**Background**

A studio is preparing a gallery installation in which about a dozen small robots float and wander on an air table. The table is 1,800 mm square, with 22,000 holes of about 1 mm, and holds about 60 Pa under a covered area. Its border carries ring magnets, north pole inward, with their centres 5.1 mm above the surface. We need the floating robot module.

**Goals**

- The module floats freely and changes its own drift in a direction that its program chooses.
- Modules that meet each other or the border part again and don't cling.
- Visitors looking down can see the mechanism and electronics at work.
- It moves continuously for at least 0.35 hours (21 minutes) on one charge.
- One switch cuts all drives. Staff can charge and reprogram a module without taking it apart or soldering.

**Constraints**

- Volume: 12 modules a year.
- Size: at most 160 mm across and 80 mm high, over everything.
- Mass: at most 75 g, ready to run.
- Supply: one 3.7 V lithium cell, to suit the studio's chargers.
- Handling: it survives a hand pressing on its top with 30 N while it stands on the table.
- Environment: indoors, dry, at room temperature.
- Cost: at most €150 for materials and bought parts per module, and at most €500 for tooling in all.
- Maker: a small prototype workshop with printers, a laser cutter, a mill, a lathe, benches for casting, wire work and electronics, and the usual outside suppliers of sheet metal, castings, mouldings, machined parts and hobby electronics.

The designer's answer:

### How much disc the air needs

At the 75 g limit the module weighs 0.74 N. With 60 Pa under it, it needs a closed underside at least 125 mm across. I choose 140 mm, which needs 48 Pa at the limit and stays inside 160 mm. The other load cases are a hand's 30 N on the highest solid part of the frame, and a stalled drive.

### Moving without touching the table

Wheels need weight on them, and all the weight they get is taken from the cushion. A fan pushes harder, but its wash strikes neighbours that float just as freely. I shape the cushion instead. A soft membrane closes the underside, and its middle can be lifted and tilted. Lifting makes a shallow pocket. Tilting makes the pocket lopsided, so that more air leaves on one side. The push is small, and this is the design's main risk.

Two drives could tilt the middle but not lift it as well. Three drives at 120 degrees give lift and both tilts, with three identical units.

### Three light drives on leaning uprights

Small rotary servos of 4 to 5 g each would add 7 to 10 g over linear ones of about 1.7 g. That could use up the mass limit, so I buy linear lead-screw servos with 9 mm of stroke. Each gives 0.4 N rated and 0.8 N at its peak.

Each stands on an upright that leans inward by 15 degrees. The stroke lifts by 9 × cos 15° = 8.7 mm, while the horn moves from 34.9 to 32.6 mm along its arm. The dish's lip lies on a radius of 33.6 mm, so the links stay nearly plumb.

Need against supply for each axis:

- **Membrane:** in a level lift it pulls with about 0.3 MPa × 3.4% × 0.5 mm × 281 mm × 0.31 = 0.44 N, where 281 mm is the cone's mean circumference.
- **Weight:** dish and moving silicone add about 0.08 N, which makes 0.17 N per link.
- **Full tilt:** I estimate 0.21 N on the worst link, still to be tested. The servo's rating is 0.4 N.
- **Holding:** a 36:8 gear pair turns a screw of 0.35 mm pitch, which locks itself, so a pose holds without current.

### Dish and wire links

The membrane's middle is bonded to a printed ABS saucer, 70 mm across with a 56 mm flat. It has no guide. Three links and the membrane locate it. A centre post would need a sliding joint in the crowded middle, and six small ball joints would add cost and weight.

Each link is one bent wire, hooked through the servo's horn and looped round the dish's lip. A straight wire would hit the servo's housing at the top of the stroke, so the shank bows out by 2.8 mm. A stalled servo then bends the 0.5 mm core with 0.8 N × 2.8 mm, which is about 183 MPa. Soft copper would stay bent. Annealed steel yields at about 235 MPa and can still be twisted by hand.

Link length sets the ground clearance. With two links at the bottom and one at the top, a 21.7 mm link leaves the crown of the membrane about 0.3 mm off the table. A link 0.5 mm longer would let it touch.

### A membrane moulded as a cone

A flat sheet would have to be held stretched while it is bonded to a raised dish. I mould the silicone with its cone instead, in the shape it takes with the dish 9.5 mm up and tilted by 5.5 degrees. The bonds then cure without tension, and the mould's core serves as the bonding fixture. A level lift to the top stretches its sides by 3.4% at most, from 34.07 to 35.22 mm, and tilting adds to that on the high side. Below its rest the membrane is slack, and the air has to fill it.

It is 0.5 mm thick. At 1 mm it would pull twice as hard and weigh about 9 g more. Twelve a year justify a simple two-plate mould and nothing dearer.

### A dome that is mostly windows

The frame is one ABS print: a rim 8.5 mm wide, three arms with a 1.7 mm shell, three uprights, and a hollow bowl in the middle for the electronics. Large windows between the arms show the works. An injection mould for these undercuts would break the tooling limit, and twelve a year can't repay it. Sheet metal would need many joined pieces.

Printing rim down needs supports inside the bowl. A 29 × 22 mm opening in its floor lets them be snipped and drawn out, and leaves a 4 mm ledge for the cell. Magnet pockets and the upper servo holes are drilled to size. No drill reaches the lower servo holes, so they are printed wide, at 1.5 mm.

Each arm has a hatch through which its servo goes in, with a 3 mm wide rib on either side. For 30 N on one upright, that arm's rim carries about 17 N, or 600 N mm at the hatch. Strips 3.6 mm deep would see about 46 MPa there if they worked alone, which is near the limit of ABS. The ribs make them 5 mm deep, which gives 600 / (2 × 3 × 5² / 6) = 24 MPa. The shell beside them and the dome's arching help, but this needs a test. The servo's lower ears sit in small notches at the ribs' roots.

### Parting from neighbours

Foam bumpers would let modules rest against each other. Twelve bought ring magnets, 6 × 2 × 2 mm, sit every 30 degrees at the border's height of 5.1 mm, all with north outward. Like poles repel. The magnets' faces stand at a radius of 69.9 mm, so by nominal size the rims touch first, with less than 0.1 mm in hand at the edges of the flat magnets.

### Power, stalls and wiring

The cell is a 220 mAh pouch. Three running servos and the controller draw 3 × 0.15 + 0.01 = 0.46 A, which gives 0.48 hours. All three stalled draw 1.21 A at 3.7 V, under the 1.25 A allowed from the cell. A full cell gives 4.2 V, which makes up to 3 × 0.4 × 4.2 / 3.7 + 0.01 = 1.37 A, over the limit. Until the cell is down to 3.7 V, the program must drive no more than two servos at once, which draw 0.92 A at most. One slide switch cuts everything.

A fusible resistor of 0.82 ohm in each servo's supply serves as a current sensor. It drops 0.12 V running and 0.33 V stalled, about 3% and 9% of the supply. The program backs off when the drop stays over 5% for 0.3 s. The resistor lies on the upright's top, lower than the gears. A disc thermistor would stand up to 71 mm, where a flat hand would bend its legs. The resistor's legs also tie the upper corners of the servo's board, and copper wire ties the lower ones.

A ready-made controller costs less than a special board at this volume. It lies over the cell with a clear film between them and a foam pad under its raised side. Servo leads loop under the top and plug into sockets in the windows. The cell's plug stands free over the rear window for charging. Pulling the supply socket frees the header for the programmer, with the switch off.

### Assembly and service

1. Clear the supports, drill the frame and lap its rim flat.
2. Glue in the magnets and servo sockets.
3. Tape in the cell, film and pad. Glue in the cell's socket and the switch.
4. Solder the controller's own wires on the bench, cut the tails flush, and stick it on.
5. Tie in the servos and resistors, solder the wires' far ends, and plug in.
6. Hitch the links to the dish, bring it up from below, and twist each link at its horn.
7. Bond the membrane to rim and dish on the mould's core.
8. Stick on the number tags and plug in the cell.

To change the cell, the controller is peeled off its pad and tipped up on its wires.

### Check against the brief

- **Floats at 60 Pa:** met by calculation with the dish level, since even 75 g needs only 48 Pa. Floating with the dish tilted is to be tested.
- **Chosen direction of drift:** missed. I expect a weak drift that chance air currents can overrule. Two small shrouded fans must add the push, within 75 g and the 3 × 0.15 = 0.45 A of the running servos. They may run only while the servos rest, since three stalled servos leave just 0.04 A of the cell's 1.25 A, even at 3.7 V. Tests must show how much thrust beats the currents without its wash driving neighbours about.
- **Parting from modules and border:** to be tested.
- **Visible works:** met, through three windows and the open top.
- **Running time of 0.35 h:** 0.48 h by calculation at nominal capacity, since the fans take turns with the servos and draw no more; to be tested.
- **One switch, charging, programming:** met as drawn. The switch breaks the only supply wire from the cell's socket, and the cell's plug and the supply socket come off by hand. The fans must be fed through the same switch.
- **Yearly volume of 12:** met; no process here needs a larger run.
- **Size:** met as drawn, 140 mm across and 62 mm high to the top of the supply wire's loop. The fans and the raised uprights must keep within 160 and 80 mm.
- **Mass:** met by estimate as drawn, 61 g, or 67 g if the prints are solid. That leaves 8 g for the fans and the higher uprights.
- **3.7 V cell:** met.
- **30 N hand load:** missed for a flat hand, which meets the supply wire's loop and then its socket, 10 mm above the uprights, and presses on the controller. On one upright alone it is to be tested, with 24 MPa by calculation in the strips beside the hatch. The uprights must rise above the gears, resistors, header and wires, to a height still to be worked out, without closing the way in for cell and controller. The resistors lie on the tops that have to rise, so they need a recess there or another place.
- **Indoor use:** met. The electronics are open, so it must stay dry.
- **Cost:** not costed. Before release, materials and bought parts must be priced against €150 a module, and the mould against €500. Printing, the two-plate mould, wire links and the ready-made controller serve it.

Three weak spots remain. The membrane's bonds to the ABS need a primer and are untested; samples must be pulled apart before release. On a smooth bench the membrane acts as a suction cup and the servos stall, so staff must be told to switch it on only over the table's air. A finger that lifts the dish hard can bend a link, which is then bent back by hand until the membrane clears the table at full tilt again.

The model that follows doesn't yet include the fans for steering and the higher uprights for the hand load. Both hold up its release: as drawn, a module can't be relied on to go where its program sends it, and a visitor's hand would damage it.

design.py (build123d, millimetres) builds the pieces and their assembly, and ends with product, the parts list, where each made piece names the folder of its shop programs. Its other words: bodies: what moves as one, the first standing still; joins: how the copies of a body hold; joints: a tree, each at 0 in the pose drawn; loops: pins that close a linkage; couples: gears, screws, belts and cables; cables: drawn only; order: each copy with the way it comes from, and how far; show: about six seconds of the product at work; slings: cloth or cord fast to two bodies; in_place: wound, tied or threaded where it sits; yearly: how many are made in a year; spec: the ratings, loads, sizes and flows of such a product; drives: what moves each axis. Part 1 of 2:

FILE: design.py
"""Module: a dome that floats on an air table and steers by lifting and tilting the middle of its membrane."""
import math

from build123d import *


ARMS = {"A": 240, "B": 0, "C": 120}  # direction of each arm
WINDOW_TURN = 60  # a window lies midway between two arms

# Membrane and frame
SKIN = 0.5  # silicone of Shore A 10, about 0.3 MPa
RIM_R, RIM_W, RIM_TOP, RIM_ROUND = 70, 8.5, 4, 3.2
DOME_H, WALL, EDGE_ROUND = 32, 1.7, 1.8
COVE, BOSS_COVE = 1, 0.8  # inside the arms, where the shell meets the rim and the bosses
ARCH = [(0, 29.6), (14, 29), (25, 26.5), (33, 23), (39.3, 18), (43.4, 13), (44.7, 8.7), (44.1, 6.1), (42.4, 4.5), (40, RIM_TOP)]  # window edge: half width, height
HATCH_X, HATCH_W, HATCH_ROUND, HATCH_ROOT = 37.8, 18.4, 5, 2  # the servo's opening in each arm; wide enough for its ears to go straight in
RIB_W, RIB_FROM, RIB_TO = 3, (20, 25.8), (54.5, 18.8)  # a rib under the shell on each side of a hatch: x and z of its lower edge; with the shell it is 5 deep
WELL_R, WELL_FLAT = 24.5, 20  # the recess in which the electronics lie
WELL_Z, FLOOR_T = 27.7, 1  # its floor, which carries the cell
CELL_LEDGE, OPENING_ROUND = 4, 4  # the floor is open under the cell but for this ledge, so that pliers draw the print's supports out of the hollow belly
BELLY_R, BELLY_H, BELLY_Z, BELLY_WALL = 28, 12.5, 29.5, 0.9
HUB_D, HUB_Z, HUB_LEAN, HUB_ROUND, HUB_BLEND = 11, 15.8, 35, 1, 2.5  # the hub flares from its flat end into the bowl
CREASE_R, CREASE_Z, CREASE_L, CREASE_W = 27, 24.4, 4, 15.6  # the crease between the bowl and each upright is filled to this height
UPRIGHT_T, UPRIGHT_W, UPRIGHT_TOP, UPRIGHT_L, UPRIGHT_BLEND = 2.8, 18, 0.4, 19, 4.5
LEDGE_T, LEDGE_W = 1, 12  # the servo's board stands on this ledge, which takes the link's pull
RELIEF_R, RELIEF_H = 4.8, 0.8  # notch in the upright's top: the gear runs 1 clear of it
CHIP_ROOM = (1.2, 8, 10)  # recess for the servo's driver
TIE_HOLE_D = 1.5  # no drill reaches the lower eyes, so they are printed wide

# Magnets
MAGNETS, MAGNET_D, MAGNET_BORE, MAGNET_T = 12, 6, 2, 2
BALL_D, BALL_FOOT, BALL_BLEND, BALL_R, BALL_Z = 9, 8, 1, 65.8, 5.1
MAGNET_R, MAGNET_CHAMFER = 67.9, 0.15
POCKET_D, POCKET_R, POCKET_SEAT, DRILL_POINT = 6.2, 68.05, 0.5, 118  # the magnet stops on the drill's cone
POCKET_LEAD = 0.35  # a lead-in of 45 degrees, which leaves the boss a blunt lip
MAGNET_TURN = 180 / MAGNETS
MAGNET_PLACES = [Rot(0, 0, MAGNET_TURN + 360 / MAGNETS * n) for n in range(MAGNETS)]

# Servo, in its own axes: x out of the upright, y across, z along the stroke, from the top edge of its board
SERVO_LEAN = 15
SERVO = Pos(25.4, 0, 38.9) * Rot(0, -SERVO_LEAN, 0)
CARD_T, CARD_W, CARD_L, EAR_W, EAR_L = 0.6, 13.6, 17.6, 17, 3.2
EYE_D, EYE_Y, EYE_TOP, EYE_LOW = 1.1, 7.2, -1.5, -16.1
MODULE, GEAR_TEETH, PINION_TEETH, GEAR_Z, GEAR_T = 0.2, 36, 8, 0.6, 0.9
AXIS_X, AXIS_Y = 3.3, MODULE * (GEAR_TEETH + PINION_TEETH) / 4  # screw at +y, motor at -y
SCREW_D, SCREW_PITCH, JOURNAL_D = 1.6, 0.35, 0.8
MOTOR_D, MOTOR_TOP, MOTOR_L, MOTOR_SHAFT = 4, -1, 8.3, 0.7
CASE_X, CASE_W, CASE_TOP, CASE_END = 5.2, 4.4, -0.2, -17.2
LUGS = [(-5.4, -1.6), (-5.4, -8.6), (5.4, -1.6)]
HORN_X, HORN_T, HORN_HOLE, HORN_BELOW, HORN_ABOVE = 6.1, 1.2, 0.55, 1, 3.4
HOOK_HOLE = 0.65  # the horn's lowest hole is drilled out for the coated link
STROKE_LOW, STROKE_TOP = -14, -5  # travel of the horn's lowest hole
STROKE_SPEED, STROKE_FORCE = 65, 0.8

# Dish and links
BEAD_R, BEAD_D = 33.6, 2.8
DISH_FLAT, DISH_DEPTH, DISH_T = 28, 2.6, 0.9  # the flat underside that is bonded to the membrane
DISH_HOLE_D, DISH_HOLE_IN, DISH_HOLE_LEAN = 1.5, 2, 27  # inside the lip, and square to the dish's wall
DISH_Z, DISH_TILT = 9.5, 5.5  # as it stands: raised, and low toward arm A
LINK_D, TIE_D = 0.6, 0.5  # over the blue coat, which is 0.05 thick and is drawn as one with the core
LINK_TWIST, TIE_TWIST = LINK_D + 0.12, TIE_D + 0.12  # from a wire's middle to that of the end wound round it
SNUG = 0.05  # from a wire that is pulled tight to the faces that it bears on
LINK_L, LINK_BOW, EYE_PLAY = 21.7, 2.8, 0.1  # at this length the membrane clears the table at full tilt
LOOP_R = BEAD_D / 2 + EYE_PLAY + LINK_D / 2
LOOP_IN, HITCH_Z, HITCH_Y = 2, 4, 0.9  # the eye's inner leg, and the hitch above the lip that closes it round the shank

# Resistors that measure the servos' currents
SENSOR_D, SENSOR_L, LEG_D = 2.5, 6.5, 0.6
SENSOR_X, SENSOR_Z = -2.7, UPRIGHT_TOP + SENSOR_D / 2 + SNUG  # in the servo's axes: on the upright's top, clear of the gear and of the cell's way out

# Cell, controller and switch
CELL, CELL_ROUND, CELL_PLAY = (37, 30, 2.5), 2.5, 0.5  # a 253035 pouch with its protection board on the lead end
CELL_PLAN = Rot(0, 0, WINDOW_TURN - 90) * Pos(0, -3.5, WELL_Z)  # square to upright A; the well's wall holds its four corners
CELL_TOP = WELL_Z + CELL[2]
FILM = (32, 18, 0.1)  # clear insulating tape under the controller, which keeps its solder joints off the soft pouch
PAD = (22, 4, 3)  # foam tape under the controller's raised side
BOARD_L, BOARD_W, BOARD_T, PITCH = 33.2, 18, 0.8, 2.54
ROW_Y, ROW_PINS, HEADER_X, HEADER_HOLES, HEADER_PINS, BOARD_HOLE = 3 * PITCH, 12, -6 * PITCH, 6, 5, 1
BOARD_PLAN, BOARD_ROLL, PAD_Y = Pos(0, -4.3, CELL_TOP + FILM[2]) * Rot(0, 0, -31), 13, 3
BOARD = BOARD_PLAN * Pos(0, 0, BOARD_W / 2 * math.sin(math.radians(BOARD_ROLL))) * Rot(BOARD_ROLL, 0, 0)  # its near edge lies on the cell's film
SUPPLY_PIN, GROUND_HOLE, PULSE_HOLES = 4, 2, {"A": 6, "B": 12, "C": 9}  # header; far row; near row: D3, D9 and D6
SENSE_HOLES = {"A": 6, "B": 8, "C": 7}  # far row: A2, A0 and A1
BLOCK_H, PIN_W, PIN_UP = 2.5, 0.64, 9
SWITCH, SWITCH_SIZE = Pos(12.3, 11, 28.9) * Rot(0, 0, -10), (9.5, 4, 6.4)  # on a plinth of the well's floor
LUG_L, SWITCH_LUGS = 2, [SWITCH * Pos(x, SWITCH_SIZE[1] / 2, 4) for x in (-2.5, 2.5)]
KNOB_W, KNOB_TRAVEL = 1.6, 2.5
RESET_X, RESET_W, RESET_H = 13.2, 5.2, 0.9
CHIP, CHIP_W, CHIP_H = Pos(3.3, 0) * Rot(0, 0, 45), 7, 1  # the ATmega328P in TQFP-32
CHIP_LEGS, CHIP_LEG_PITCH, CHIP_LEG_W, CHIP_LEG_T, CHIP_SPAN, CHIP_LIFT = 8, 0.8, 0.37, 0.2, 9, 0.1
REGULATOR_X, CAPACITOR_Y, RESONATOR = -11, 4, Pos(-2.7, -5.2)
RESISTORS, LAMPS = [(-6.5, 4.6), (-6.5, 2.6), (-6.5, -2.6), (11.3, -5.3), (11.3, 5.3)], [(-6.5, 0), (14.5, 5.3)]

# Wiring
HOOKUP_D, STRAND_D, CELL_LEAD_D, SENSE_D = 0.9, 0.65, 0.8, 0.6
LEAD_Y, STRAND_PITCH, LEAD_LAY = -3.4, 0.7, 18
LEAD_STRAIGHT, LEAD_FAN = 3.6, 9  # behind its plug a lead runs straight, and its bare strands lie side by side
SHRINK_D, SHRINK_L = 2.4, 7
SLEEVE = Location(Plane((-0.5, -11, 39.5), z_dir=(-0.3, -0.75, -0.6)))
SPLICE = Location(Plane((-4.5, 5.5, 37.5), z_dir=(0.55, -0.5, 0.65)))
LEAD_ROUTES = {  # each servo's lead, looped under the top
    "A": [(-14.3, -21, 21), (-10.3, -23.8, 22.4), (-3.1, -26.2, 21.2), (1.2, -25, 19.6), (1.3, -20.8, 18.6), (-4.5, -20, 19.6), (-10, -20, 20.7), (-16.5, -14.5, 20.2), (-23, -14.5, 21), (-27.5, -19.5, 22.5), (-32, -21.5, 22), (-37, -18, 20.5), (-38, -12, 22), (-35.5, -12, 26), (-30.8, -12, 25.8)],
    "B": [(24.5, -7.7, 19.4), (24.8, -12.4, 22.3), (22.2, -17.3, 24.2), (20.2, -19.8, 21.1), (23.2, -19, 18.2), (27.2, -18.3, 20), (27.3, -21, 23.7), (23.5, -24.5, 23.9), (20, -27, 24), (16, -30, 27), (11, -33.5, 29.5), (5.7, -35.6, 27.2), (1.8, -33.6, 25.8), (3.2, -30.4, 25)],
    "C": [(-14.9, 18.7, 19.9), (-22.3, 11.9, 20.3), (-27.5, 4.4, 19.6), (-29.1, -2.2, 18.1), (-25.1, -4.4, 17.4), (-20.2, 1.2, 17.9), (-14.3, 13.3, 18.4), (-6, 20.6, 19), (-1.5, 25, 20.6), (1.2, 29.2, 23.6)],
}
FLAG_R, FLAG_T, FLAG_W, FLAG_L = 1.25, 0.3, 2.8, 8.5
FLAG_SPOTS = {"A": (9, (-0.3, 1, 0.35)), "B": (8, (-0.1, 0.1, 1))}  # at which point of the route, and the way that it stands

# Servo plugs: JST ZH, three poles at 1.5
POLE_PITCH, SOCKET_SIZE, PLUG_NOSE, PLUG_L = 1.5, (3.5, 4.5, 6), (2.2, 3, 4.8), 1.1
GRIP = 0.03  # how much narrower a socket is than what it holds
SEAT_R, SEAT_Z, SEAT_SHIFT = 26, 24.6, 1  # each socket is glued to a flat of the bowl, under the edge of a window
BOOTED, BOOT_L = "A", 3.5  # this socket's joints are sleeved

# Cell plug: JST PH, three poles at 2. Its socket is glued in a cradle of the frame, so that the plug stands free over the rear window
CELL_PITCH, CELL_SOCKET_SIZE, CELL_NOSE, CELL_PLUG_L = 2, (4.5, 6, 7.9), (3.2, 4.5, 6.8), 2
REAR = Rot(0, 0, WINDOW_TURN)
CRADLE, CRADLE_L, CRADLE_T, CRADLE_H = (26, 3, 29.5), 3, 1.2, 2.5  # the middle of the socket's lower rear edge, in the rear window's axes
CELL_SOCKET = REAR * Pos(CRADLE) * Location(Plane((CELL_SOCKET_SIZE[1] / 2, 0, CELL_SOCKET_SIZE[0] / 2), x_dir=(0, 0, 1), z_dir=(0, 1, 0)))
CELL_LEAD_Y, CELL_BIGHT = 3, 5.5  # where the leads leave the cell's end, and the radius on which they turn into the plug

TAG, TAG_R = (5.5, 7.5, 0.2), 41

UP = (Align.CENTER, Align.CENTER, Align.MIN)
DOWN = (Align.CENTER, Align.CENTER, Align.MAX)


def on_dome(edge):
    return all(abs(math.hypot(math.hypot(p.X, p.Y) / RIM_R, (p.Z - SKIN) / DOME_H) - 1) < 1e-3 for p in (edge @ 0, edge @ 0.5, edge @ 1))


def arm(name):
    return Rot(0, 0, ARMS[name])


def spot(place, *point):
    return (place * Pos(*point)).position


# Where the dish, the sliders and the links stand
DISH = arm("A") * Pos(-BEAD_R / 2 * (1 - math.cos(math.radians(DISH_TILT))), 0, DISH_Z) * Rot(0, DISH_TILT, 0) * arm("A").inverse()
LINK_TURN = math.degrees(math.asin(AXIS_Y / BEAD_R))  # the dish's holes lie under the horns
DISH_HOLES = [arm(k) * Rot(0, 0, LINK_TURN) * Pos(BEAD_R, 0, 0) * Rot(0, -DISH_HOLE_LEAN, 0) * Pos(-DISH_HOLE_IN, 0, 0) for k in ARMS]
SERVOS = {k: arm(k) * SERVO for k in ARMS}
BEADS = {k: spot(DISH * arm(k) * Rot(0, 0, LINK_TURN), BEAD_R, 0, 0) for k in ARMS}


def stroke(name):
    """Place of the horn along its servo, one link's length from the dish's lip."""
    lip = spot(SERVOS[name].inverse(), BEADS[name])
    return lip.Z + math.sqrt(LINK_L**2 - (HORN_X - lip.X) ** 2)


def hanging(name):
    horn, lip = spot(SERVO, HORN_X, AXIS_Y, stroke(name)), spot(arm(name).inverse(), BEADS[name])
    return arm(name) * Pos(horn) * Rot(0, math.degrees(math.asin((horn.X - lip.X) / LINK_L)), 0)


LINKS = {k: hanging(k) for k in ARMS}
WINDOWS = {k: arm(k) * Rot(0, 0, -WINDOW_TURN) for k in ARMS}  # the window that has each servo's socket
SOCKET_TURNS = {"A": 0, "B": 180, "C": 0}  # all three are pinned alike; B's has its key toward the frame, so that its mouth looks the other way
SOCKETS = {k: WINDOWS[k] * Pos(SEAT_R + SOCKET_SIZE[0] / 2, 0, SEAT_Z) * Rot(0, 0, SOCKET_TURNS[k]) * Pos(0, SEAT_SHIFT, 0) for k in ARMS}
PLUG_BACK = SOCKET_SIZE[1] / 2 + PLUG_L


def lead_path(name):
    """Middle line of a servo's lead: from the front of its board, under the upright, and along its route to the plug."""
    servo, plug = SERVOS[name], SOCKETS[name]
    points = [spot(servo, 2.3, LEAD_Y, -17), spot(servo, 1.4, LEAD_Y, -20), spot(servo, -2.8, LEAD_Y, -20.8), *map(Vector, LEAD_ROUTES[name]), spot(plug, 0, PLUG_BACK + LEAD_STRAIGHT, 0)]
    return Edge.make_spline(points, tangents=[spot(servo, 0, 0, -1) - servo.position, spot(plug, 0, -1, 0) - plug.position], scale=False)


def flag_place(name):
    point, stands = FLAG_SPOTS[name]
    along = lead_path(name).tangent_at(Vector(LEAD_ROUTES[name][point]))
    return Location(Plane(LEAD_ROUTES[name][point], x_dir=along.cross(Vector(stands)).cross(along), z_dir=along))


# ---------------------------------------------------------------- frame, dish, membrane
def window_section(depth):
    """The window's edge, carried square to the dome onto a slanted plane."""
    plane = Plane(origin=Vector(1, 0, 1).normalized() * depth, x_dir=(0, 1, 0), z_dir=(1, 0, 1))
    points = []
    for y, z in ARCH:
        edge = Vector(math.sqrt(RIM_R**2 * (1 - ((z - SKIN) / DOME_H) ** 2) - y**2), y, z)
        out = Vector(edge.X / RIM_R**2, y / RIM_R**2, 0.8 * (z - RIM_TOP) / DOME_H**2)
        flat = plane.to_local_coords(edge + out * ((plane.origin - edge).dot(plane.z_dir) / out.dot(plane.z_dir)))
        points.append((flat.X, flat.Y))
    with BuildSketch(plane) as section:
        with BuildLine():
            Spline(points, tangents=[(1, 0), (-1, 0)])
            mirror(about=Plane.YZ)
            Line(points[-1], (-points[-1][0], points[-1][1]))
        make_face()
    return section.sketch


def quarter_ellipse(radius, height, z):
    """Half the section of a dome that stands at z, or of a bowl if the height is negative."""
    with BuildSketch() as section:
        with Locations((0, z)):
            Ellipse(radius, abs(height))
            Rectangle(radius, abs(height), align=(Align.MIN, Align.MIN if height > 0 else Align.MAX), mode=Mode.INTERSECT)
    return section.sketch


def well_outline():
    with BuildSketch() as outline:
        Circle(WELL_R)
        with PolarLocations(WELL_FLAT, len(ARMS)):
            Rectangle(WELL_R, 2 * WELL_R, align=(Align.MIN, Align.CENTER), mode=Mode.SUBTRACT)
        fillet(outline.vertices(), 8)
    return outline.sketch


def make_frame():
    section = Plane.XZ.rotated((0, 0, WINDOW_TURN))
    with BuildPart() as upright:
        with BuildSketch(Plane(SERVO).offset(UPRIGHT_TOP)):
            RectangleRounded(UPRIGHT_T, UPRIGHT_W, 1, align=(Align.MAX, Align.CENTER))
        extrude(amount=-UPRIGHT_L)
    with BuildPart() as window:
        loft([window_section(36), window_section(56)], ruled=True)
    with BuildPart() as hatch:
        with BuildSketch(Plane.XY.offset(DOME_H / 2)):
            with Locations((HATCH_X, 0)):
                RectangleRounded(HATCH_X, HATCH_W, HATCH_ROUND, align=(Align.MAX, Align.CENTER))
        extrude(amount=DOME_H)
        split(bisect_by=Plane(SERVO * Rot(0, 90, 0)))
        fillet(hatch.faces().sort_by(Axis.X)[0].edges().filter_by(Axis.Y, reverse=True), HATCH_ROOT)
    with BuildPart() as ribs:
        with BuildSketch(Plane.XZ):
            Polygon(RIB_FROM, RIB_TO, (RIB_TO[0], DOME_H), (RIB_FROM[0], DOME_H), align=None)
        extrude(amount=HATCH_W / 2 + RIB_W, both=True)
        Box(2 * RIM_R, HATCH_W - 2 * HATCH_ROOT, 3 * DOME_H, mode=Mode.SUBTRACT)
    with BuildPart() as hollow:  # under the shell, but for the rim and the ribs
        with BuildSketch(section) as room:
            add(quarter_ellipse(RIM_R - WALL, DOME_H - WALL, SKIN))
            with Locations((RIM_R, RIM_TOP + 0.2)):
                RectangleRounded(2 * RIM_W, 2 * RIM_TOP, RIM_ROUND, align=(Align.CENTER, Align.MAX), mode=Mode.SUBTRACT)
            fillet(room.vertices().sort_by(Axis.X)[-1], COVE)
        revolve()
        with PolarLocations(0, len(ARMS)):
            add(ribs.part, mode=Mode.SUBTRACT)
    with BuildPart() as ledge:
        with Locations(SERVO * Pos(0, 0, -CARD_L)):
            Box(2 * LEDGE_T, LEDGE_W, UPRIGHT_L - UPRIGHT_TOP - CARD_L, align=DOWN)
    with BuildPart() as eyes:
        with Locations(SERVO):
            for z, d in ((EYE_TOP, EYE_D), (EYE_LOW, TIE_HOLE_D)):
                with Locations([(0, y, z) for y in (-EYE_Y, EYE_Y)]):
                    Cylinder(d / 2, 3 * UPRIGHT_T, rotation=(0, 90, 0))
    with BuildPart() as ball:
        with BuildSketch(Plane(origin=(BALL_R, 0, 0), x_dir=(1, 0, 0), z_dir=(0, -1, 0))):
            with BuildLine():
                crown = CenterArc((0, BALL_Z), BALL_D / 2, 90, -90)
                skirt = TangentArc(crown @ 1, (BALL_FOOT / 2, 2 * SKIN), tangent=(0, -1))
                Polyline(skirt @ 1, (0, 2 * SKIN), crown @ 0)
            make_face()
        revolve(axis=Axis((BALL_R, 0, 0), (0, 0, 1)))
    with BuildPart() as pocket:
        with BuildSketch(Plane(origin=(POCKET_R, 0, BALL_Z))):
            Polygon((-POCKET_D / 2 / math.tan(math.radians(DRILL_POINT / 2)), 0), (0, POCKET_D / 2), (POCKET_SEAT, POCKET_D / 2),
                    (POCKET_SEAT + POCKET_LEAD, POCKET_D / 2 + POCKET_LEAD), (MAGNET_D, POCKET_D / 2 + POCKET_LEAD), (MAGNET_D, 0), align=None)
        revolve(axis=Axis((0, 0, BALL_Z), (1, 0, 0)))
    with BuildPart() as flat:  # for a servo socket; it runs out at 45 degrees under the window's edge
        with BuildSketch(Plane.XZ):
            Polygon((SEAT_R, 0), (SEAT_R + BELLY_H, 0), (SEAT_R + BELLY_H, WELL_Z + BELLY_H), (SEAT_R, WELL_Z), align=None)
        extrude(amount=BELLY_R, both=True)
    with BuildPart() as belly:  # one smooth bowl with its hub
        with BuildSketch(section) as bowl:
            add(quarter_ellipse(BELLY_R, -BELLY_H, BELLY_Z))
            flare = (BELLY_Z - HUB_Z) * math.tan(math.radians(HUB_LEAN))
            Polygon((0, HUB_Z), (HUB_D / 2, HUB_Z), (HUB_D / 2 + flare, BELLY_Z), (0, BELLY_Z), align=None)
            tip, root = bowl.vertices().filter_by(lambda v: 1 < v.X < HUB_D).sort_by(Axis.Y)
            fillet(root, HUB_BLEND)
            fillet(bowl.vertices().sort_by_distance(tip)[0], HUB_ROUND)
        revolve()
        with PolarLocations(0, len(ARMS), WINDOW_TURN):
            add(flat.part, mode=Mode.SUBTRACT)
        with PolarLocations(CREASE_R, len(ARMS)), Locations((0, 0, CREASE_Z)):
            Box(CREASE_L, CREASE_W, WELL_Z - CREASE_Z, align=(Align.MAX, Align.CENTER, Align.MIN))
    with BuildPart() as well:  # the belly's hollow, the opening in the floor, and the recess above it
        Cylinder(SEAT_R - BELLY_WALL, WELL_Z - FLOOR_T, align=UP)
        with BuildSketch(section):
            add(quarter_ellipse(BELLY_R - BELLY_WALL, BELLY_WALL - BELLY_H, BELLY_Z))
        revolve(mode=Mode.INTERSECT)
        with BuildSketch(Plane(CELL_PLAN)):
            RectangleRounded(CELL[0] - 2 * CELL_LEDGE, CELL[1] - 2 * CELL_LEDGE, OPENING_ROUND)
        extrude(amount=-FLOOR_T)
        with BuildSketch(Plane.XY.offset(WELL_Z)):
            add(well_outline())
            with Locations(Pos(0, 0, -WELL_Z) * CELL_PLAN):
                RectangleRounded(CELL[0] + 2 * CELL_PLAY, CELL[1] + 2 * CELL_PLAY, CELL_ROUND + CELL_PLAY)
        extrude(amount=BELLY_H)
    cradle, cradle_w = REAR * Pos(CRADLE), CELL_SOCKET_SIZE[2] + 0.2

    with BuildPart() as frame:
        with BuildSketch(section):
            add(quarter_ellipse(RIM_R, DOME_H, SKIN))
        revolve()
        with PolarLocations(0, len(ARMS)):
            add(upright.part)
        fillet(frame.edges(Select.NEW).filter_by(on_dome), UPRIGHT_BLEND)
        with PolarLocations(0, len(ARMS), WINDOW_TURN):
            add(window.part, mode=Mode.SUBTRACT)
        fillet(frame.edges(Select.NEW).filter_by(on_dome), EDGE_ROUND)
        add(hollow.part, mode=Mode.SUBTRACT)
        add(belly.part)
        with PolarLocations(0, len(ARMS)):
            add(upright.part)
            add(hatch.part, mode=Mode.SUBTRACT)
            with Locations(SERVO * Pos(0, 0, -CARD_L)):  # notches for the servo's lower ears at the ribs' roots
                Box(2 * CARD_T, EAR_W + 0.6, EAR_L + 0.3, align=(Align.MIN, Align.CENTER, Align.MIN), mode=Mode.SUBTRACT)
            add(ledge.part)
            add(eyes.part, mode=Mode.SUBTRACT)
            with Locations(SERVO * Pos(0, 0, -CARD_L / 2)):
                Box(2 * CHIP_ROOM[0], *CHIP_ROOM[1:], mode=Mode.SUBTRACT)
            with Locations(SERVO * Pos(AXIS_X, AXIS_Y, UPRIGHT_TOP)):
                Cylinder(RELIEF_R, 2 * RELIEF_H, mode=Mode.SUBTRACT)
        add(well.part, mode=Mode.SUBTRACT)
        with Locations(SWITCH):  # the switch's plinth
            Box(*SWITCH_SIZE[:2], SWITCH.position.Z - WELL_Z, align=DOWN)
        with Locations(cradle * Pos(-CRADLE_T, 0, CRADLE_H)):  # the cell socket's cradle: two cheeks, and a low shoulder behind
            Box(CRADLE_L + CRADLE_T, cradle_w + 2 * CRADLE_T, CRADLE_H + CRADLE_T, align=(Align.MIN, Align.CENTER, Align.MAX))
            Box(2 * CRADLE_L, cradle_w, CRADLE_H / 2, align=DOWN, mode=Mode.SUBTRACT)
        with Locations(cradle):
            Box(CELL_SOCKET_SIZE[1], cradle_w, CELL_SOCKET_SIZE[0], align=(Align.MIN, Align.CENTER, Align.MIN), mode=Mode.SUBTRACT)
        with PolarLocations(0, len(ARMS), WINDOW_TURN), PolarLocations(0, 2, -MAGNET_TURN, 4 * MAGNET_TURN):  # two bosses in each window
            add(ball.part)
        fillet(frame.edges(Select.NEW), BALL_BLEND)
        with PolarLocations(0, len(ARMS)), PolarLocations(0, 2, -MAGNET_TURN, 4 * MAGNET_TURN):  # and two at the foot of each arm
            add(ball.part)
        fillet(frame.edges(Select.NEW).filter_by(on_dome, reverse=True), BOSS_COVE)
        with PolarLocations(0, MAGNETS, MAGNET_TURN):
            add(pocket.part, mode=Mode.SUBTRACT)
    return frame.part


def make_dish():
    """A saucer with a rolled lip; its origin lies in the lip's middle plane."""
    floor = DISH_T - DISH_DEPTH
    with BuildPart() as dish:
        with BuildSketch(Plane.XZ):
            with BuildLine():
                Polyline((DISH_FLAT - 4, floor), (0, floor), (0, -DISH_DEPTH), (DISH_FLAT, -DISH_DEPTH))
                TangentArc((DISH_FLAT, -DISH_DEPTH), (BEAD_R, -0.5), tangent=(1, 0))
                TangentArc((DISH_FLAT - 4, floor), (BEAD_R, 0.4), tangent=(1, 0))
                Line((BEAD_R, -0.5), (BEAD_R, 0.4))
            make_face()
            with Locations((BEAD_R, 0)):
                Circle(BEAD_D / 2)
        revolve()
        with Locations(DISH_HOLES):
            Cylinder(DISH_HOLE_D / 2, 2 * BEAD_D, mode=Mode.SUBTRACT)
    return dish.part


def membrane_side(lift):
    """All that lies under the membrane's lower (0) or upper (SKIN) face, inside the rim."""
    with BuildPart() as side:
        with BuildSketch(Plane.XY.offset(lift)):
            Circle(RIM_R - RIM_W)
        with BuildSketch(Plane(Pos(0, 0, lift - SKIN) * DISH * Pos(0, 0, -DISH_DEPTH))):
            Circle(DISH_FLAT)
        loft()
    return side.part


def make_membrane():
    """A flat flange for the rim, a cone, and a flat crown for the dish. Above its rest it stretches by up to 4.5%; below, the air cushion keeps it full."""
    # No machine stretches a flat sheet into the cone, so it is moulded as the resting dish holds it
    with BuildPart() as membrane:
        Cylinder(RIM_R, SKIN, align=UP)
        add(membrane_side(SKIN))
        add(membrane_side(0), mode=Mode.SUBTRACT)
    return membrane.part


def make_magnet():
    with BuildPart() as magnet:
        with BuildSketch(Plane.YZ):
            Circle(MAGNET_D / 2)
            Circle(MAGNET_BORE / 2, mode=Mode.SUBTRACT)
        extrude(amount=MAGNET_T)
        chamfer(magnet.edges().filter_by(GeomType.CIRCLE), MAGNET_CHAMFER)
    return magnet.part


def make_tag():
    with BuildPart() as tag:
        with BuildSketch():
            RectangleRounded(TAG[0], TAG[1], 0.5)
        extrude(amount=TAG[2])
    return tag.part


TAG_ANGLE = math.acos(TAG_R / RIM_R)
TAG_PLACE = Pos(TAG_R, 0, SKIN + DOME_H * math.sin(TAG_ANGLE)) * Rot(0, math.degrees(math.atan(DOME_H / RIM_R / math.tan(TAG_ANGLE))), 0)


# ---------------------------------------------------------------- bent wires: the tightest bends have the wire's diameter as their radius
def bends(corners, radius):
    """The straights and arcs of a wire through corners; a corner's fourth number is a radius of its own.
    Gives the start, then (arc's start, middle, end, radius) for each corner, then the end."""
    points = [Vector(*c[:3]) for c in corners]
    arcs = []
    for a, b, c, corner in zip(points, points[1:], points[2:], corners[1:]):
        r = corner[3] if len(corner) > 3 else radius
        come, go = (b - a).normalized(), (c - b).normalized()
        half = math.radians(come.get_angle(go)) / 2
        arcs.append((b - come * r * math.tan(half), b + (go - come).normalized() * r * (1 / math.cos(half) - 1), b + go * r * math.tan(half), r))
    return points[0], arcs, points[-1]


def bent_wire(corners, d, radius):
    start, arcs, end = bends(corners, radius)
    with BuildPart() as wire:
        with BuildLine() as path:
            last = start
            for *arc, _ in arcs:
                Line(last, arc[0])
                ThreePointArc(*arc)
                last = arc[2]
            Line(last, end)
        with BuildSketch(Plane(start, z_dir=arcs[0][0] - start)):
            Circle(d / 2)
        sweep(path=path.line)
    return wire.part


def wound(start, end, first, quarters, twist):
    """Corners of an end that is wound round the wire from start to end; it begins at the angle first from +y."""
    start, end = Vector(start), Vector(end)
    across = Vector(0, 1, 0)
    out = across.cross((end - start).normalized())
    angles = [math.radians(first + math.copysign(90, quarters) * k) for k in range(abs(quarters) + 1)]
    return [tuple(start + (end - start) * (k / abs(quarters)) + (across * math.cos(a) + out * math.sin(a)) * twist * math.sqrt(2)) for k, a in enumerate(angles)]


# The link, from the hole in the horn: twisted below the horn, down, under the dish's lip, up through its hole, and hitched round its own shank.
# The bow clears the servo's housing and screw, and springs back from a stalled servo's pull.
HOOK_Y, EYE_BEND = HORN_T / 2 + LINK_D + SNUG, LOOP_R - 0.05
LINK_HOOK = [*wound((2.3, 0, -6), (1.6, 0, -3.6), -135, 5, LINK_TWIST), (0.6, HOOK_Y, -1.4), (0, HOOK_Y, 0)]
LINK_SHANK = [
    (0, -HOOK_Y, 0), (0.6, -HOOK_Y, -1.4), (1.25, 0, -2.4), (LINK_BOW, 0, -7.6, 6), (LINK_BOW, 0, 7.5 - LINK_L, 6), (LOOP_R + 0.2, 0, 2 - LINK_L, 6),
    (LOOP_R, 0, -LINK_L - LOOP_R, EYE_BEND), (-LOOP_IN, 0, -LINK_L - LOOP_R, EYE_BEND),
]
# The spare ends are left lying over the dish, each as the hand has bent it: corners from the middle of the lip, and their radii.
# They clear the dish, the belly and each other in every pose
LINK_HANDS = {"A": 1, "B": -1, "C": -1}  # on which side of the shank the end comes back
LINK_TAILS = {
    "A": [(-1, 1, 3.3, 2), (-5.3, 1, 5.1, 5), (-13, -1, 4.6, 6), (-21.3, -2.8, 2.7, 10), (-28.5, -2.5, 1.3, 10), (-35, -4, 1.5, 10), (-41.5, -7.7, 2.2)],
    "B": [(-1.6, -1, 2.8, 2.5), (-3.8, -4, 0.7, 0.8), (-7, -4, 1.2, 3), (-9.3, -4, 1.7, 1.2), (-7.8, -14, 1.6)],
    "C": [(-2.3, -1, 3, 1.5), (-4, -1, 0.1, 2), (-6.5, 1, -0.3, 3), (-12.7, -0.9, 0, 15), (-19.2, -3, 2, 8), (-22, -5.7, 2.3, 8), (-26, -8.7, 1.7, 10), (-34.3, -10.5, 1.5, 20), (-45, -11.7, 2.3)],
}


def from_lip(corners):
    return [(x, y, z - LINK_L, *radius) for x, y, z, *radius in corners]


def link_hitch(name):
    side, out = LINK_HANDS[name] * HITCH_Y, LINK_BOW + 0.6
    return from_lip([(-LOOP_IN, 0, 1.4, 2), (1.6, -side, HITCH_Z - 0.3, 1.5), (out, -side, HITCH_Z, 0.85), (out, side, HITCH_Z - 0.8, 0.85)])


def link_path(name):
    return LINK_HOOK + LINK_SHANK + link_hitch(name) + from_lip(LINK_TAILS[name])


# The tie, in the servo's axes from a lower hole: through board and upright, round their lower edge, and twisted. It draws the board down onto the ledge
TIE_OFF = TIE_D / 2 + SNUG
TIE_TOP, TIE_FRONT, TIE_BACK, TIE_LOW = TIE_OFF - EYE_D / 2, CARD_T + TIE_OFF, -UPRIGHT_T - TIE_OFF, UPRIGHT_TOP - UPRIGHT_L - EYE_LOW - TIE_OFF
TIE_END = [(TIE_BACK, 0, TIE_LOW - 1.5), (TIE_BACK, 0, TIE_TOP)]
TIE_STAPLE = [(TIE_FRONT, 0, TIE_TOP), (TIE_FRONT, 0, TIE_LOW), (-1.4, TIE_TWIST, TIE_LOW)]
TIE_KNOT = wound((TIE_BACK, 0, TIE_LOW - 0.1), (TIE_BACK, 0, TIE_LOW - 1), 45, 4, TIE_TWIST)
TIE_PATH = TIE_END + TIE_STAPLE + TIE_KNOT


def make_link_a():
    return bent_wire(link_path("A"), LINK_D, LINK_D)


def make_link_b():
    return bent_wire(link_path("B"), LINK_D, LINK_D)


def make_link_c():
    return bent_wire(link_path("C"), LINK_D, LINK_D)


def make_tie():
    return bent_wire(TIE_PATH, TIE_D, TIE_D)


# ---------------------------------------------------------------- servo (bought), in the servo's axes
SLOT_LOW, SLOT_TOP = STROKE_LOW - HORN_BELOW, STROKE_TOP + HORN_ABOVE
NUT_W, NUT_X0, NUT_X1, TRACK_T, PLAY = 2.6, 1.4, 4.4, 0.1, 0.1


def make_servo_board():
    with BuildPart() as card:
        with BuildSketch(Plane.YZ):
            Rectangle(CARD_W, CARD_L, align=(Align.CENTER, Align.MAX))
            with Locations((0, -EAR_L / 2), (0, EAR_L / 2 - CARD_L)):
                RectangleRounded(EAR_W, EAR_L, 0.4)
            with Locations([(y, z) for y in (-EYE_Y, EYE_Y) for z in (EYE_TOP, EYE_LOW)]):
                Circle(EYE_D / 2, mode=Mode.SUBTRACT)
        extrude(amount=CARD_T)
    return card.part


def make_servo_driver():
    # The servo's amplifier and bridge, on the back of its board
    with BuildPart() as chip:
        with Locations((0, 0, -CARD_L / 2)):
            Box(0.9, 5, 6.5, align=(Align.MAX, Align.CENTER, Align.CENTER))
    return chip.part


def make_servo_track():
    # Carbon track of the position feedback
    with BuildPart() as track:
        with Locations((CARD_T, AXIS_Y, SLOT_LOW)):
            Box(TRACK_T, 2, SLOT_TOP - SLOT_LOW, align=(Align.MIN, Align.CENTER, Align.MIN))
    return track.part


def make_servo_wiper():
    # Bronze contact under the slider
    with BuildPart() as wiper:
        with BuildSketch(Plane.XZ):
            tip = CARD_T + TRACK_T
            Polygon((NUT_X0, 3), (NUT_X0 - 0.15, 3), (NUT_X0 - 0.15, 1.8), (tip, 0.2), (tip, -0.3), (tip + 0.15, -0.3), (tip + 0.15, 0.2), (NUT_X0, 1.8), align=None)
        extrude(amount=0.8, both=True)
    return wiper.part


def make_servo_housing():
    with BuildPart() as case:
        with Locations((CARD_T, AXIS_Y, CASE_TOP)):
            Box(CASE_X - CARD_T, CASE_W, CASE_TOP - CASE_END, align=(Align.MIN, Align.CENTER, Align.MAX))
        fillet(case.edges().filter_by(Axis.Z).group_by(Axis.X)[-1], 1.3)
        with Locations((CARD_T, 0.5, MOTOR_TOP)):  # the motor's cradle
            Box(1.2, 5.2, MOTOR_L, align=(Align.MIN, Align.MAX, Align.MAX))
        for top in (-2.4, -6.1):  # and its two straps
            with Locations((AXIS_X, -AXIS_Y, top)):
                Cylinder(MOTOR_D / 2 + 0.6, 1.6, align=DOWN)
                Box(AXIS_X - CARD_T, MOTOR_D + 1.1, 1.6, align=(Align.MAX, Align.CENTER, Align.MAX))
        with BuildSketch(Plane.YZ.offset(CARD_T)):
            with Locations([(y - math.copysign(0.6, y), z) for y, z in LUGS]):
                SlotOverall(3.2, 2)
        extrude(amount=1)
        with Locations((AXIS_X, -AXIS_Y, MOTOR_TOP)):
            Cylinder(MOTOR_D / 2, MOTOR_L, align=DOWN, mode=Mode.SUBTRACT)
        with Locations((CARD_T, AXIS_Y, SLOT_LOW)):  # the slider's rail, and the slot for its horn
            Box(NUT_X1 + PLAY - CARD_T, NUT_W + PLAY, SLOT_TOP - SLOT_LOW, align=(Align.MIN, Align.CENTER, Align.MIN), mode=Mode.SUBTRACT)
            Box(CASE_X, HORN_T + 2 * PLAY, SLOT_TOP - SLOT_LOW, align=(Align.MIN, Align.CENTER, Align.MIN), mode=Mode.SUBTRACT)
        with Locations((AXIS_X, AXIS_Y, 0)):  # plain bearings of the screw
            Hole(JOURNAL_D / 2 + 0.03)
    return case.part


def make_servo_screw():
    """Head of one of the three screws that hold the housing on its board."""
    with BuildPart() as head:
        with BuildSketch(Plane.YZ):
            Circle(0.7)
        extrude(amount=0.35)
        with Locations((0.35, 0, 0)):
            Box(0.4, 0.2, 0.9, mode=Mode.SUBTRACT)
            Box(0.4, 0.9, 0.2, mode=Mode.SUBTRACT)
    return head.part


def make_servo_motor():
    with BuildPart() as motor:
        with Locations((0, 0, MOTOR_TOP)):
            Cylinder(MOTOR_D / 2, MOTOR_L, align=DOWN)
            chamfer(motor.edges().filter_by(GeomType.CIRCLE), 0.25)
            Cylinder(1.1, 0.9, align=UP)
            Cylinder(MOTOR_SHAFT / 2, GEAR_Z + GEAR_T - MOTOR_TOP, align=UP)
    return motor.part


def toothed(teeth, root_w, bore, turn):
    pitch_r = MODULE * teeth / 2
    with BuildSketch() as wheel:
        Circle(pitch_r - 1.25 * MODULE)
        flank = [(pitch_r - 1.5 * MODULE, root_w / 2), (pitch_r, 0.13), (pitch_r + MODULE, 0.04)]
        with PolarLocations(0, teeth, turn):
            Polygon(*[(r, -w) for r, w in flank], *flank[::-1], align=None)
        Circle(bore / 2, mode=Mode.SUBTRACT)
    return wheel.sketch


def make_servo_pinion():
    with BuildPart() as pinion:
        with BuildSketch(Plane.XY.offset(GEAR_Z - 0.4)):
            add(toothed(PINION_TEETH, 0.2, MOTOR_SHAFT + 0.04, 90))
        extrude(amount=GEAR_T + 0.7)
    return pinion.part


def make_servo_gear():
    with BuildPart() as gear:
        with BuildSketch(Plane.XY.offset(GEAR_Z)):
            add(toothed(GEAR_TEETH, 0.4, JOURNAL_D, 180 / GEAR_TEETH))
        extrude(amount=GEAR_T)
        with BuildSketch(Plane.XY.offset(GEAR_Z)):
            Circle(1)
            Circle(JOURNAL_D / 2, mode=Mode.SUBTRACT)
        extrude(amount=CASE_TOP + 0.05 - GEAR_Z)
    return gear.part


def make_servo_spindle():
    """The M1.6 lead screw with its journals, and the collar under the housing."""
    with BuildPart() as spindle:
        with Locations((0, 0, GEAR_Z + GEAR_T)):
            Cylinder(JOURNAL_D / 2, 22.7, align=DOWN)
        with Locations((0, 0, SLOT_LOW + 0.05)):
            Cylinder(SCREW_D / 2, SLOT_TOP - SLOT_LOW - 0.1, align=UP)
        with Locations((0, 0, CASE_END - 0.05)):
            Cylinder(1.1, 1.4, align=DOWN)
    return spindle.part


def make_servo_slider():
    """The screw's nut with its horn; z = 0 at the lowest of the horn's three holes."""
    with BuildPart() as slider:
        with Locations((NUT_X0, 0, -HORN_BELOW)):
            Box(NUT_X1 - NUT_X0, NUT_W, HORN_BELOW + HORN_ABOVE, align=(Align.MIN, Align.CENTER, Align.MIN))
        with BuildSketch(Plane.XZ) as horn:
            with Locations((AXIS_X, -HORN_BELOW)):
                Rectangle(HORN_X + 0.9 - AXIS_X, HORN_BELOW + HORN_ABOVE, align=(Align.MIN, Align.MIN))
            fillet(horn.vertices().group_by(Axis.X)[-1], 0.8)
            with Locations([(HORN_X, 1.2 * k) for k in (1, 2)]):
                Circle(HORN_HOLE / 2, mode=Mode.SUBTRACT)
            with Locations((HORN_X, 0)):
                Circle(HOOK_HOLE / 2, mode=Mode.SUBTRACT)
        extrude(amount=HORN_T / 2, both=True)
        with Locations((AXIS_X, 0, 0)):
            Hole(SCREW_D / 2)
    return slider.part


# ---------------------------------------------------------------- current-sensing resistors (bought)
def make_sense_resistor():
    """The coated body, which lies across the upright."""
    with BuildPart() as body:
        Cylinder(SENSOR_D / 2, SENSOR_L, rotation=(90, 0, 0))
        fillet(body.edges().filter_by(GeomType.CIRCLE), 0.6)
    return body.part


LEG_OFF = LEG_D / 2 + SNUG
LEG_BACK, LEG_Y = -UPRIGHT_T - LEG_OFF, EYE_Y + EYE_D / 2 - LEG_OFF  # each leg is pulled against the outer side of its hole, which centres the board


def make_sense_resistor_leg(side):
    """A bare leg, in the servo's axes: out from the body, down behind the upright, through it and the servo's ear, and back round their edge."""
    front, edge, eye = CARD_T + LEG_OFF, side * (UPRIGHT_W / 2 + LEG_OFF), side * LEG_Y
    out = [(SENSOR_X, side * SENSOR_L / 2, SENSOR_Z), (SENSOR_X, eye, SENSOR_Z)]
    tied = [(LEG_BACK, eye, 0.8), (LEG_BACK, eye, EYE_TOP), (front, eye, EYE_TOP), (front, edge, EYE_TOP), (LEG_BACK - 0.7, edge, EYE_TOP),
            (LEG_BACK - 0.7, eye - side * 0.8, EYE_TOP + 0.6)]
    return bent_wire(out + tied, LEG_D, 0.5)


# ---------------------------------------------------------------- cell, controller, switch and plugs
def make_cell():
    with BuildPart() as cell:
        with BuildSketch():
            RectangleRounded(CELL[0], CELL[1], CELL_ROUND)
        extrude(amount=CELL[2])
        fillet(cell.edges().filter_by(Plane.XY), 1)
    return cell.part


def make_film():
    with BuildPart() as film:
        with BuildSketch():
            RectangleRounded(FILM[0], FILM[1], 1)
        extrude(amount=FILM[2])
    return film.part


def make_pad():
    with BuildPart() as pad:
        with BuildSketch():
            RectangleRounded(PAD[0], PAD[1], 1)
        extrude(amount=PAD[2])
    return pad.part


def row_hole(number, side):
    """A hole of the near (-1) or far (1) row, counted from the header's end."""
    return HEADER_X + PITCH * number, side * ROW_Y


def header_hole(number):
    return HEADER_X, PITCH * ((HEADER_HOLES + 1) / 2 - number)


def make_controller():
    """The Arduino Pro Mini's board, with its holes at 2.54 pitch."""
    with BuildPart() as board:
        with BuildSketch():
            Rectangle(BOARD_L, BOARD_W)
            with Locations([row_hole(n + 1, side) for n in range(ROW_PINS) for side in (-1, 1)] + [header_hole(n + 1) for n in range(HEADER_HOLES)]):
                Circle(BOARD_HOLE / 2, mode=Mode.SUBTRACT)
        extrude(amount=BOARD_T)
    return board.part


def make_controller_chip_legs():
    ring, knee, toe, level = CHIP_W / 2 - 0.4, CHIP_W / 2 + 0.3, CHIP_SPAN / 2, CHIP_LIFT + CHIP_H / 2
    with BuildPart() as leg:
        with BuildSketch(Plane.XZ):
            with BuildLine():
                Polyline((ring, level), (knee, level), (knee + 0.2, CHIP_LEG_T), (toe, CHIP_LEG_T), (toe, 0), (knee, 0), (knee - 0.15, level - CHIP_LEG_T), (ring, level - CHIP_LEG_T), close=True)
            make_face()
        extrude(amount=CHIP_LEG_W / 2, both=True)
    with BuildPart() as legs:
        with BuildSketch(Plane.XY.offset(level)):
            Rectangle(2 * ring, 2 * ring)
            Rectangle(ring, ring, mode=Mode.SUBTRACT)
        extrude(amount=-CHIP_LEG_T)
        with PolarLocations(0, 4), GridLocations(0, CHIP_LEG_PITCH, 1, CHIP_LEGS):
            add(leg.part)
    return legs.part


def make_controller_chip():
    """The body, moulded round the lead frame."""
    legs = make_controller_chip_legs()
    with BuildPart() as chip:
        with Locations((0, 0, CHIP_LIFT)):
            Box(CHIP_W, CHIP_W, CHIP_H, align=UP)
        chamfer(chip.edges().group_by(Axis.Z)[-1], 0.15)
        add(legs, mode=Mode.SUBTRACT)
    return chip.part


def chip_part(length, width, height):
    """The body of a small surface-mount part."""
    with BuildPart() as part:
        Box(length, width, height, align=UP)
        chamfer(part.edges().group_by(Axis.Z)[-1], 0.1)
    return part.part


def make_controller_regulator():
    return chip_part(1.6, 2.9, 1.2)  # SOT-23-5


def make_controller_capacitor():
    return chip_part(3.2, 1.6, 1.6)  # tantalum, case A


def make_controller_resonator():
    return chip_part(3.2, 1.3, 0.9)


def make_controller_resistor():
    return chip_part(1.6, 0.8, 0.45)  # 0603


def make_controller_lamp():
    return chip_part(1.6, 0.8, 0.7)  # 0603


def make_header_block():
    with BuildPart() as block:
        with BuildSketch() as cells:
            with Locations([header_hole(n + 1) for n in range(HEADER_PINS)]):
                RectangleRounded(BLOCK_H, PITCH + 0.04, 0.4)
                Rectangle(PIN_W, PIN_W, mode=Mode.SUBTRACT)
        extrude(amount=BLOCK_H)
    return block.part


def make_header_pin():
    """Its tail is cut flush with the board's underside after soldering, so that no point stands toward the cell."""
    with BuildPart() as pin:
        with Locations((0, 0, PIN_UP)):
            Box(PIN_W, PIN_W, PIN_UP + BOARD_T, align=DOWN)
        chamfer(pin.edges().filter_by(Plane.XY), 0.18)
    return pin.part


SLEEVE_L = 14.5

def make_supply_socket():
    """A single crimp socket for a 0.64 square pin, in heat-shrink sleeving."""
    with BuildPart() as socket:
        with BuildSketch(Plane.XZ):
            Polygon((0, 0), (1.4, 0), (1.4, 7), (1.1, 7.6), (0.85, SLEEVE_L), (0, SLEEVE_L), align=None)
        revolve()
        Box(PIN_W - GRIP, PIN_W - GRIP, PIN_UP - BLOCK_H + 0.3, align=UP, mode=Mode.SUBTRACT)
    return socket.part


def make_switch():
    # A slide switch with its knob at ON
    with BuildPart() as switch:
        Box(*SWITCH_SIZE, align=UP)
        fillet(switch.edges().filter_by(Axis.Z), 0.5)
        with Locations((0, 0, SWITCH_SIZE[2])):
            Box(KNOB_W + KNOB_TRAVEL, KNOB_W + 0.1, 1, align=DOWN, mode=Mode.SUBTRACT)
    return switch.part


def make_switch_knob():
    with BuildPart() as knob:
        with Locations((KNOB_TRAVEL / 2, 0, SWITCH_SIZE[2] - 1)):
            Box(KNOB_W, KNOB_W, 3.2, align=UP)
    return knob.part


def make_switch_lug():
    with BuildPart() as lug:
        with BuildSketch():
            Rectangle(1.2, LUG_L, align=(Align.CENTER, Align.MIN))
        extrude(amount=0.15, both=True)
    return lug.part


def make_reset_switch():
    button = make_reset_button()
    with BuildPart() as switch:
        with BuildSketch():
            Rectangle(RESET_W, RESET_W)
        extrude(amount=RESET_H)
        chamfer(switch.edges().filter_by(Axis.Z), 0.9)
        with Locations((0, 0, RESET_H)):
            Cylinder(1.9, 0.25, align=UP)
        with GridLocations(3.8, 5.2, 2, 2):  # its four feet
            Box(0.5, 1.4, 0.2, align=UP)
        add(button, mode=Mode.SUBTRACT)
    return switch.part


def make_reset_button():
    with BuildPart() as button:
        with Locations((0, 0, RESET_H - 0.1)):
            Cylinder(1, 0.7, align=UP)
            Cylinder(1.5, 0.3, align=DOWN)  # the flange under the switch's cover
        fillet(button.edges().sort_by(Axis.Z)[-1], 0.15)
    return button.part


def make_sleeve():
    """Heat-shrink tube on a soldered joint of one wire."""
    with BuildPart() as sleeve:
        with BuildSketch():
            Circle(SHRINK_D / 2)
            Circle(HOOKUP_D / 2 + 0.1, mode=Mode.SUBTRACT)
        extrude(amount=SHRINK_L)
        chamfer(sleeve.edges().filter_by(GeomType.CIRCLE).group_by(SortBy.RADIUS)[-1], 0.3)
    return sleeve.part


def make_splice():
    """The joint of all black wires, in its heat-shrink sleeve."""
    with BuildPart() as splice:
        Cylinder(SHRINK_D / 2, SHRINK_L, align=UP)
        chamfer(splice.edges().filter_by(GeomType.CIRCLE), 0.3)
    return splice.part


def make_flag():
    """The label that is folded round a servo's lead."""
    with BuildPart() as flag:
        with BuildSketch():
            Circle(FLAG_R + FLAG_T / 2)
            Rectangle(FLAG_L, FLAG_T, align=(Align.MIN, Align.CENTER))
            Circle(FLAG_R, mode=Mode.SUBTRACT)
        extrude(amount=FLAG_W / 2, both=True)
    return flag.part


def keyed_socket(size, nose, pitch):
    """Its mouth looks along +y."""
    with BuildPart() as socket:
        Box(*size)
        with Locations((0, size[1] / 2, 0)):
            Box(nose[0] - GRIP, nose[1], nose[2] - GRIP, align=(Align.CENTER, Align.MAX, Align.CENTER), mode=Mode.SUBTRACT)
            with Locations((nose[0] / 2, 0, 0)):  # keyway
                Box(0.6, nose[1], 1, align=(Align.CENTER, Align.MAX, Align.CENTER), mode=Mode.SUBTRACT)
        with Locations([(size[0] / 2, size[1] / 2 - 0.7, pitch * k) for k in (-1, 0, 1)]):  # a small window over each contact
            Box(0.3, 0.6, 0.7, mode=Mode.SUBTRACT)
    return socket.part


def keyed_plug(size, nose, length, pitch):
    """In its socket's axes; length is what stands out of the socket."""
    with BuildPart() as plug:
        with Locations((0, size[1] / 2, 0)):
            Box(*nose, align=(Align.CENTER, Align.MAX, Align.CENTER))
            with Locations((nose[0] / 2, 0, 0)):  # key
                Box(0.6, nose[1], 1, align=(Align.CENTER, Align.MAX, Align.CENTER))
            Box(size[0] - 0.7, length, size[2] - 1, align=(Align.CENTER, Align.MIN, Align.CENTER))
        with Locations((0, size[1] / 2 + length, 0)):
            Box(size[0] - 0.3, 0.8, size[2], align=(Align.CENTER, Align.MAX, Align.CENTER))
            with Locations([(-size[0] / 2, 0, pitch * k) for k in (-0.5, 0.5)]):  # two ribs on its back
                Box(0.5, length, 0.5, align=(Align.MIN, Align.MAX, Align.CENTER))
            with Locations([(0, 0, pitch * k) for k in (-1, 0, 1)]):
                Box(1.4, 2, 1.1, mode=Mode.SUBTRACT)
    return plug.part


def make_servo_socket():
    return keyed_socket(SOCKET_SIZE, PLUG_NOSE, POLE_PITCH)


def make_servo_plug():
    return keyed_plug(SOCKET_SIZE, PLUG_NOSE, PLUG_L, POLE_PITCH)


def make_cell_socket():
    return keyed_socket(CELL_SOCKET_SIZE, CELL_NOSE, CELL_PITCH)


def make_cell_plug():
    return keyed_plug(CELL_SOCKET_SIZE, CELL_NOSE, CELL_PLUG_L, CELL_PITCH)


def make_socket_boot():
    """Heat-shrink over the socket's three solder tails."""
    with BuildPart() as boot:
        with BuildSketch(Plane.XZ.offset(SOCKET_SIZE[1] / 2)):
            SlotOverall(2 * POLE_PITCH + 1.6, 1.6, rotation=90)
        extrude(amount=BOOT_L)
    return boot.part


HEADER = BOARD * Pos(0, 0, BOARD_T)

if __name__ == "__main__":
    magnet, tag, tie, pin = make_magnet(), make_tag(), make_tie(), make_header_pin()
    sensor, left_leg, right_leg = make_sense_resistor(), make_sense_resistor_leg(-1), make_sense_resistor_leg(1)
    card, driver, track, wiper, case, head = make_servo_board(), make_servo_driver(), make_servo_track(), make_servo_wiper(), make_servo_housing(), make_servo_screw()
    motor, pinion, gear, spindle, slider = make_servo_motor(), make_servo_pinion(), make_servo_gear(), make_servo_spindle(), make_servo_slider()
    socket, plug, lug, flag = make_servo_socket(), make_servo_plug(), make_switch_lug(), make_flag()
    capacitor, resistor, lamp = make_controller_capacitor(), make_controller_resistor(), make_controller_lamp()
    assembly = Compound(children=[
        Location() * make_frame(),  # Frame-1
        Location() * make_membrane(),  # Membrane-1
        DISH * make_dish(),  # Dish-1
        *[place * Pos(MAGNET_R, 0, BALL_Z) * magnet for place in MAGNET_PLACES],  # Magnet
        *[arm(k) * TAG_PLACE * tag for k in ARMS],  # Tag
        LINKS["A"] * make_link_a(),  # Link A-1
        LINKS["B"] * make_link_b(),  # Link B-1
        LINKS["C"] * make_link_c(),  # Link C-1
        *[SERVOS[k] * Pos(0, y, EYE_LOW) * tie for k in ARMS for y in (-EYE_Y, EYE_Y)],  # Tie
        *[SERVOS[k] * card for k in ARMS],  # Servo board
        *[SERVOS[k] * driver for k in ARMS],  # Servo driver
        *[SERVOS[k] * track for k in ARMS],  # Servo track
        *[SERVOS[k] * case for k in ARMS],  # Servo housing
        *[SERVOS[k] * Pos(CARD_T + 1, y, z) * head for k in ARMS for y, z in LUGS],  # Servo screw
        *[SERVOS[k] * Pos(AXIS_X, -AXIS_Y, 0) * motor for k in ARMS],  # Servo motor
        *[SERVOS[k] * Pos(AXIS_X, -AXIS_Y, 0) * pinion for k in ARMS],  # Servo pinion
        *[SERVOS[k] * Pos(AXIS_X, AXIS_Y, 0) * gear for k in ARMS],  # Servo gear
        *[SERVOS[k] * Pos(AXIS_X, AXIS_Y, 0) * spindle for k in ARMS],  # Servo spindle
        *[SERVOS[k] * Pos(0, AXIS_Y, stroke(k)) * slider for k in ARMS],  # Servo slider
        *[SERVOS[k] * Pos(0, AXIS_Y, stroke(k)) * wiper for k in ARMS],  # Servo wiper
        *[SERVOS[k] * Pos(SENSOR_X, 0, SENSOR_Z) * sensor for k in ARMS],  # Sense resistor
        *[SERVOS[k] * left_leg for k in ARMS],  # Sense resistor left leg
        *[SERVOS[k] * right_leg for k in ARMS],  # Sense resistor right leg
        CELL_PLAN * make_cell(),  # Cell-1
        CELL_SOCKET * make_cell_socket(),  # Cell socket-1
        CELL_SOCKET * make_cell_plug(),  # Cell plug-1
        BOARD_PLAN * Pos(0, 0, -FILM[2]) * make_film(),  # Insulating film-1
        BOARD_PLAN * Pos(0, PAD_Y, 0) * make_pad(),  # Pad-1
        BOARD * make_controller(),  # Controller-1
        HEADER * CHIP * make_controller_chip(),  # Controller chip-1
        HEADER * CHIP * make_controller_chip_legs(),  # Controller chip legs-1
        HEADER * Pos(REGULATOR_X, 0) * make_controller_regulator(),  # Controller regulator-1
        HEADER * RESONATOR * make_controller_resonator(),  # Controller resonator-1
        *[HEADER * Pos(REGULATOR_X, y) * capacitor for y in (-CAPACITOR_Y, CAPACITOR_Y)],  # Controller capacitor
        *[HEADER * Pos(point) * resistor for point in RESISTORS],  # Controller resistor
        *[HEADER * Pos(point) * lamp for point in LAMPS],  # Controller lamp
        HEADER * make_header_block(),  # Header block-1
        *[HEADER * Pos(header_hole(n + 1)) * pin for n in range(HEADER_PINS)],  # Header pin
        HEADER * Pos(*header_hole(SUPPLY_PIN), BLOCK_H) * make_supply_socket(),  # Supply socket-1
        SWITCH * make_switch(),  # Switch-1
        SWITCH * make_switch_knob(),  # Switch knob-1
        *[place * lug for place in SWITCH_LUGS],  # Switch lug
        HEADER * Pos(RESET_X, 0, 0) * make_reset_switch(),  # Reset switch-1
        HEADER * Pos(RESET_X, 0, 0) * make_reset_button(),  # Reset button-1
        SLEEVE * make_sleeve(),  # Sleeve-1
        SPLICE * make_splice(),  # Splice-1
        *[flag_place(k) * flag for k in FLAG_SPOTS],  # Lead flag
        *[SOCKETS[k] * socket for k in ARMS],  # Servo socket
        SOCKETS[BOOTED] * make_socket_boot(),  # Socket boot-1
        *[SOCKETS[k] * plug for k in ARMS],  # Servo plug
    ])

SERVO_UNIT = "Spektrum long-throw linear lead screw servo 3.7 V 0.4 A, 9 mm stroke"
RESISTOR_UNIT = "fusible film resistor 0.82 ohm 0.5 W, 6.5 x 2.5, with 0.6 wire leads"
CONTROLLER_UNIT = "Arduino Pro Mini 328 board 33 x 18, 8 MHz, 2.7 to 5.5 V at VCC, 10 mA"
HEADER_UNIT = "pin header 1 x 5, 2.54 pitch"
SWITCH_UNIT = "slide switch SPST 6 V 2 A"
IVORY, WIRE_BLUE = "#e6e3d6 plastic", "#0a8fd0 plastic"

PIECES = {
    "Frame": {"folder": "frame", "material": "ABS", "finish": IVORY},
    "Dish": {"folder": "dish", "material": "ABS", "finish": IVORY},
    "Membrane": {"folder": "membrane", "material": "silicone", "finish": "#0585bd rubber"},
    **{f"Link {k}": {"folder": f"link_{k.lower()}", "material": "mild steel S235", "finish": WIRE_BLUE, "set": True} for k in ARMS},
    "Tie": {"folder": "tie", "material": "copper", "finish": WIRE_BLUE, "set": True},
    "Tag": {"folder": "tag", "material": "card", "finish": "#fba573 plastic"},
    "Insulating film": {"folder": "film", "material": "acetate", "finish": "clear"},
    "Pad": {"folder": "pad", "material": "foam", "finish": "black rubber"},
    "Magnet": {"bought": "neodymium ring magnet 6 x 2 x 2, gold-plated", "material": "neodymium", "finish": "gold", "grams": 0.38},
    "Servo board": {"bought": SERVO_UNIT, "material": "FR4", "finish": "#167040 plastic", "grams": 0.3},
    "Servo driver": {"bought": SERVO_UNIT, "finish": "black plastic", "grams": 0.06},
    "Servo track": {"bought": SERVO_UNIT, "finish": "black plastic", "grams": 0.01},
    "Servo housing": {"bought": SERVO_UNIT, "material": "acetal (POM)", "finish": "#dfe2e8 plastic", "grams": 0.33},
    "Servo screw": {"bought": SERVO_UNIT, "material": "steel", "finish": "nickel", "grams": 0.004},
    "Servo motor": {"bought": SERVO_UNIT, "material": "steel", "finish": "chrome", "grams": 0.55},
    "Servo pinion": {"bought": SERVO_UNIT, "material": "acetal (POM)", "finish": "#eceef2 plastic", "grams": 0.01},
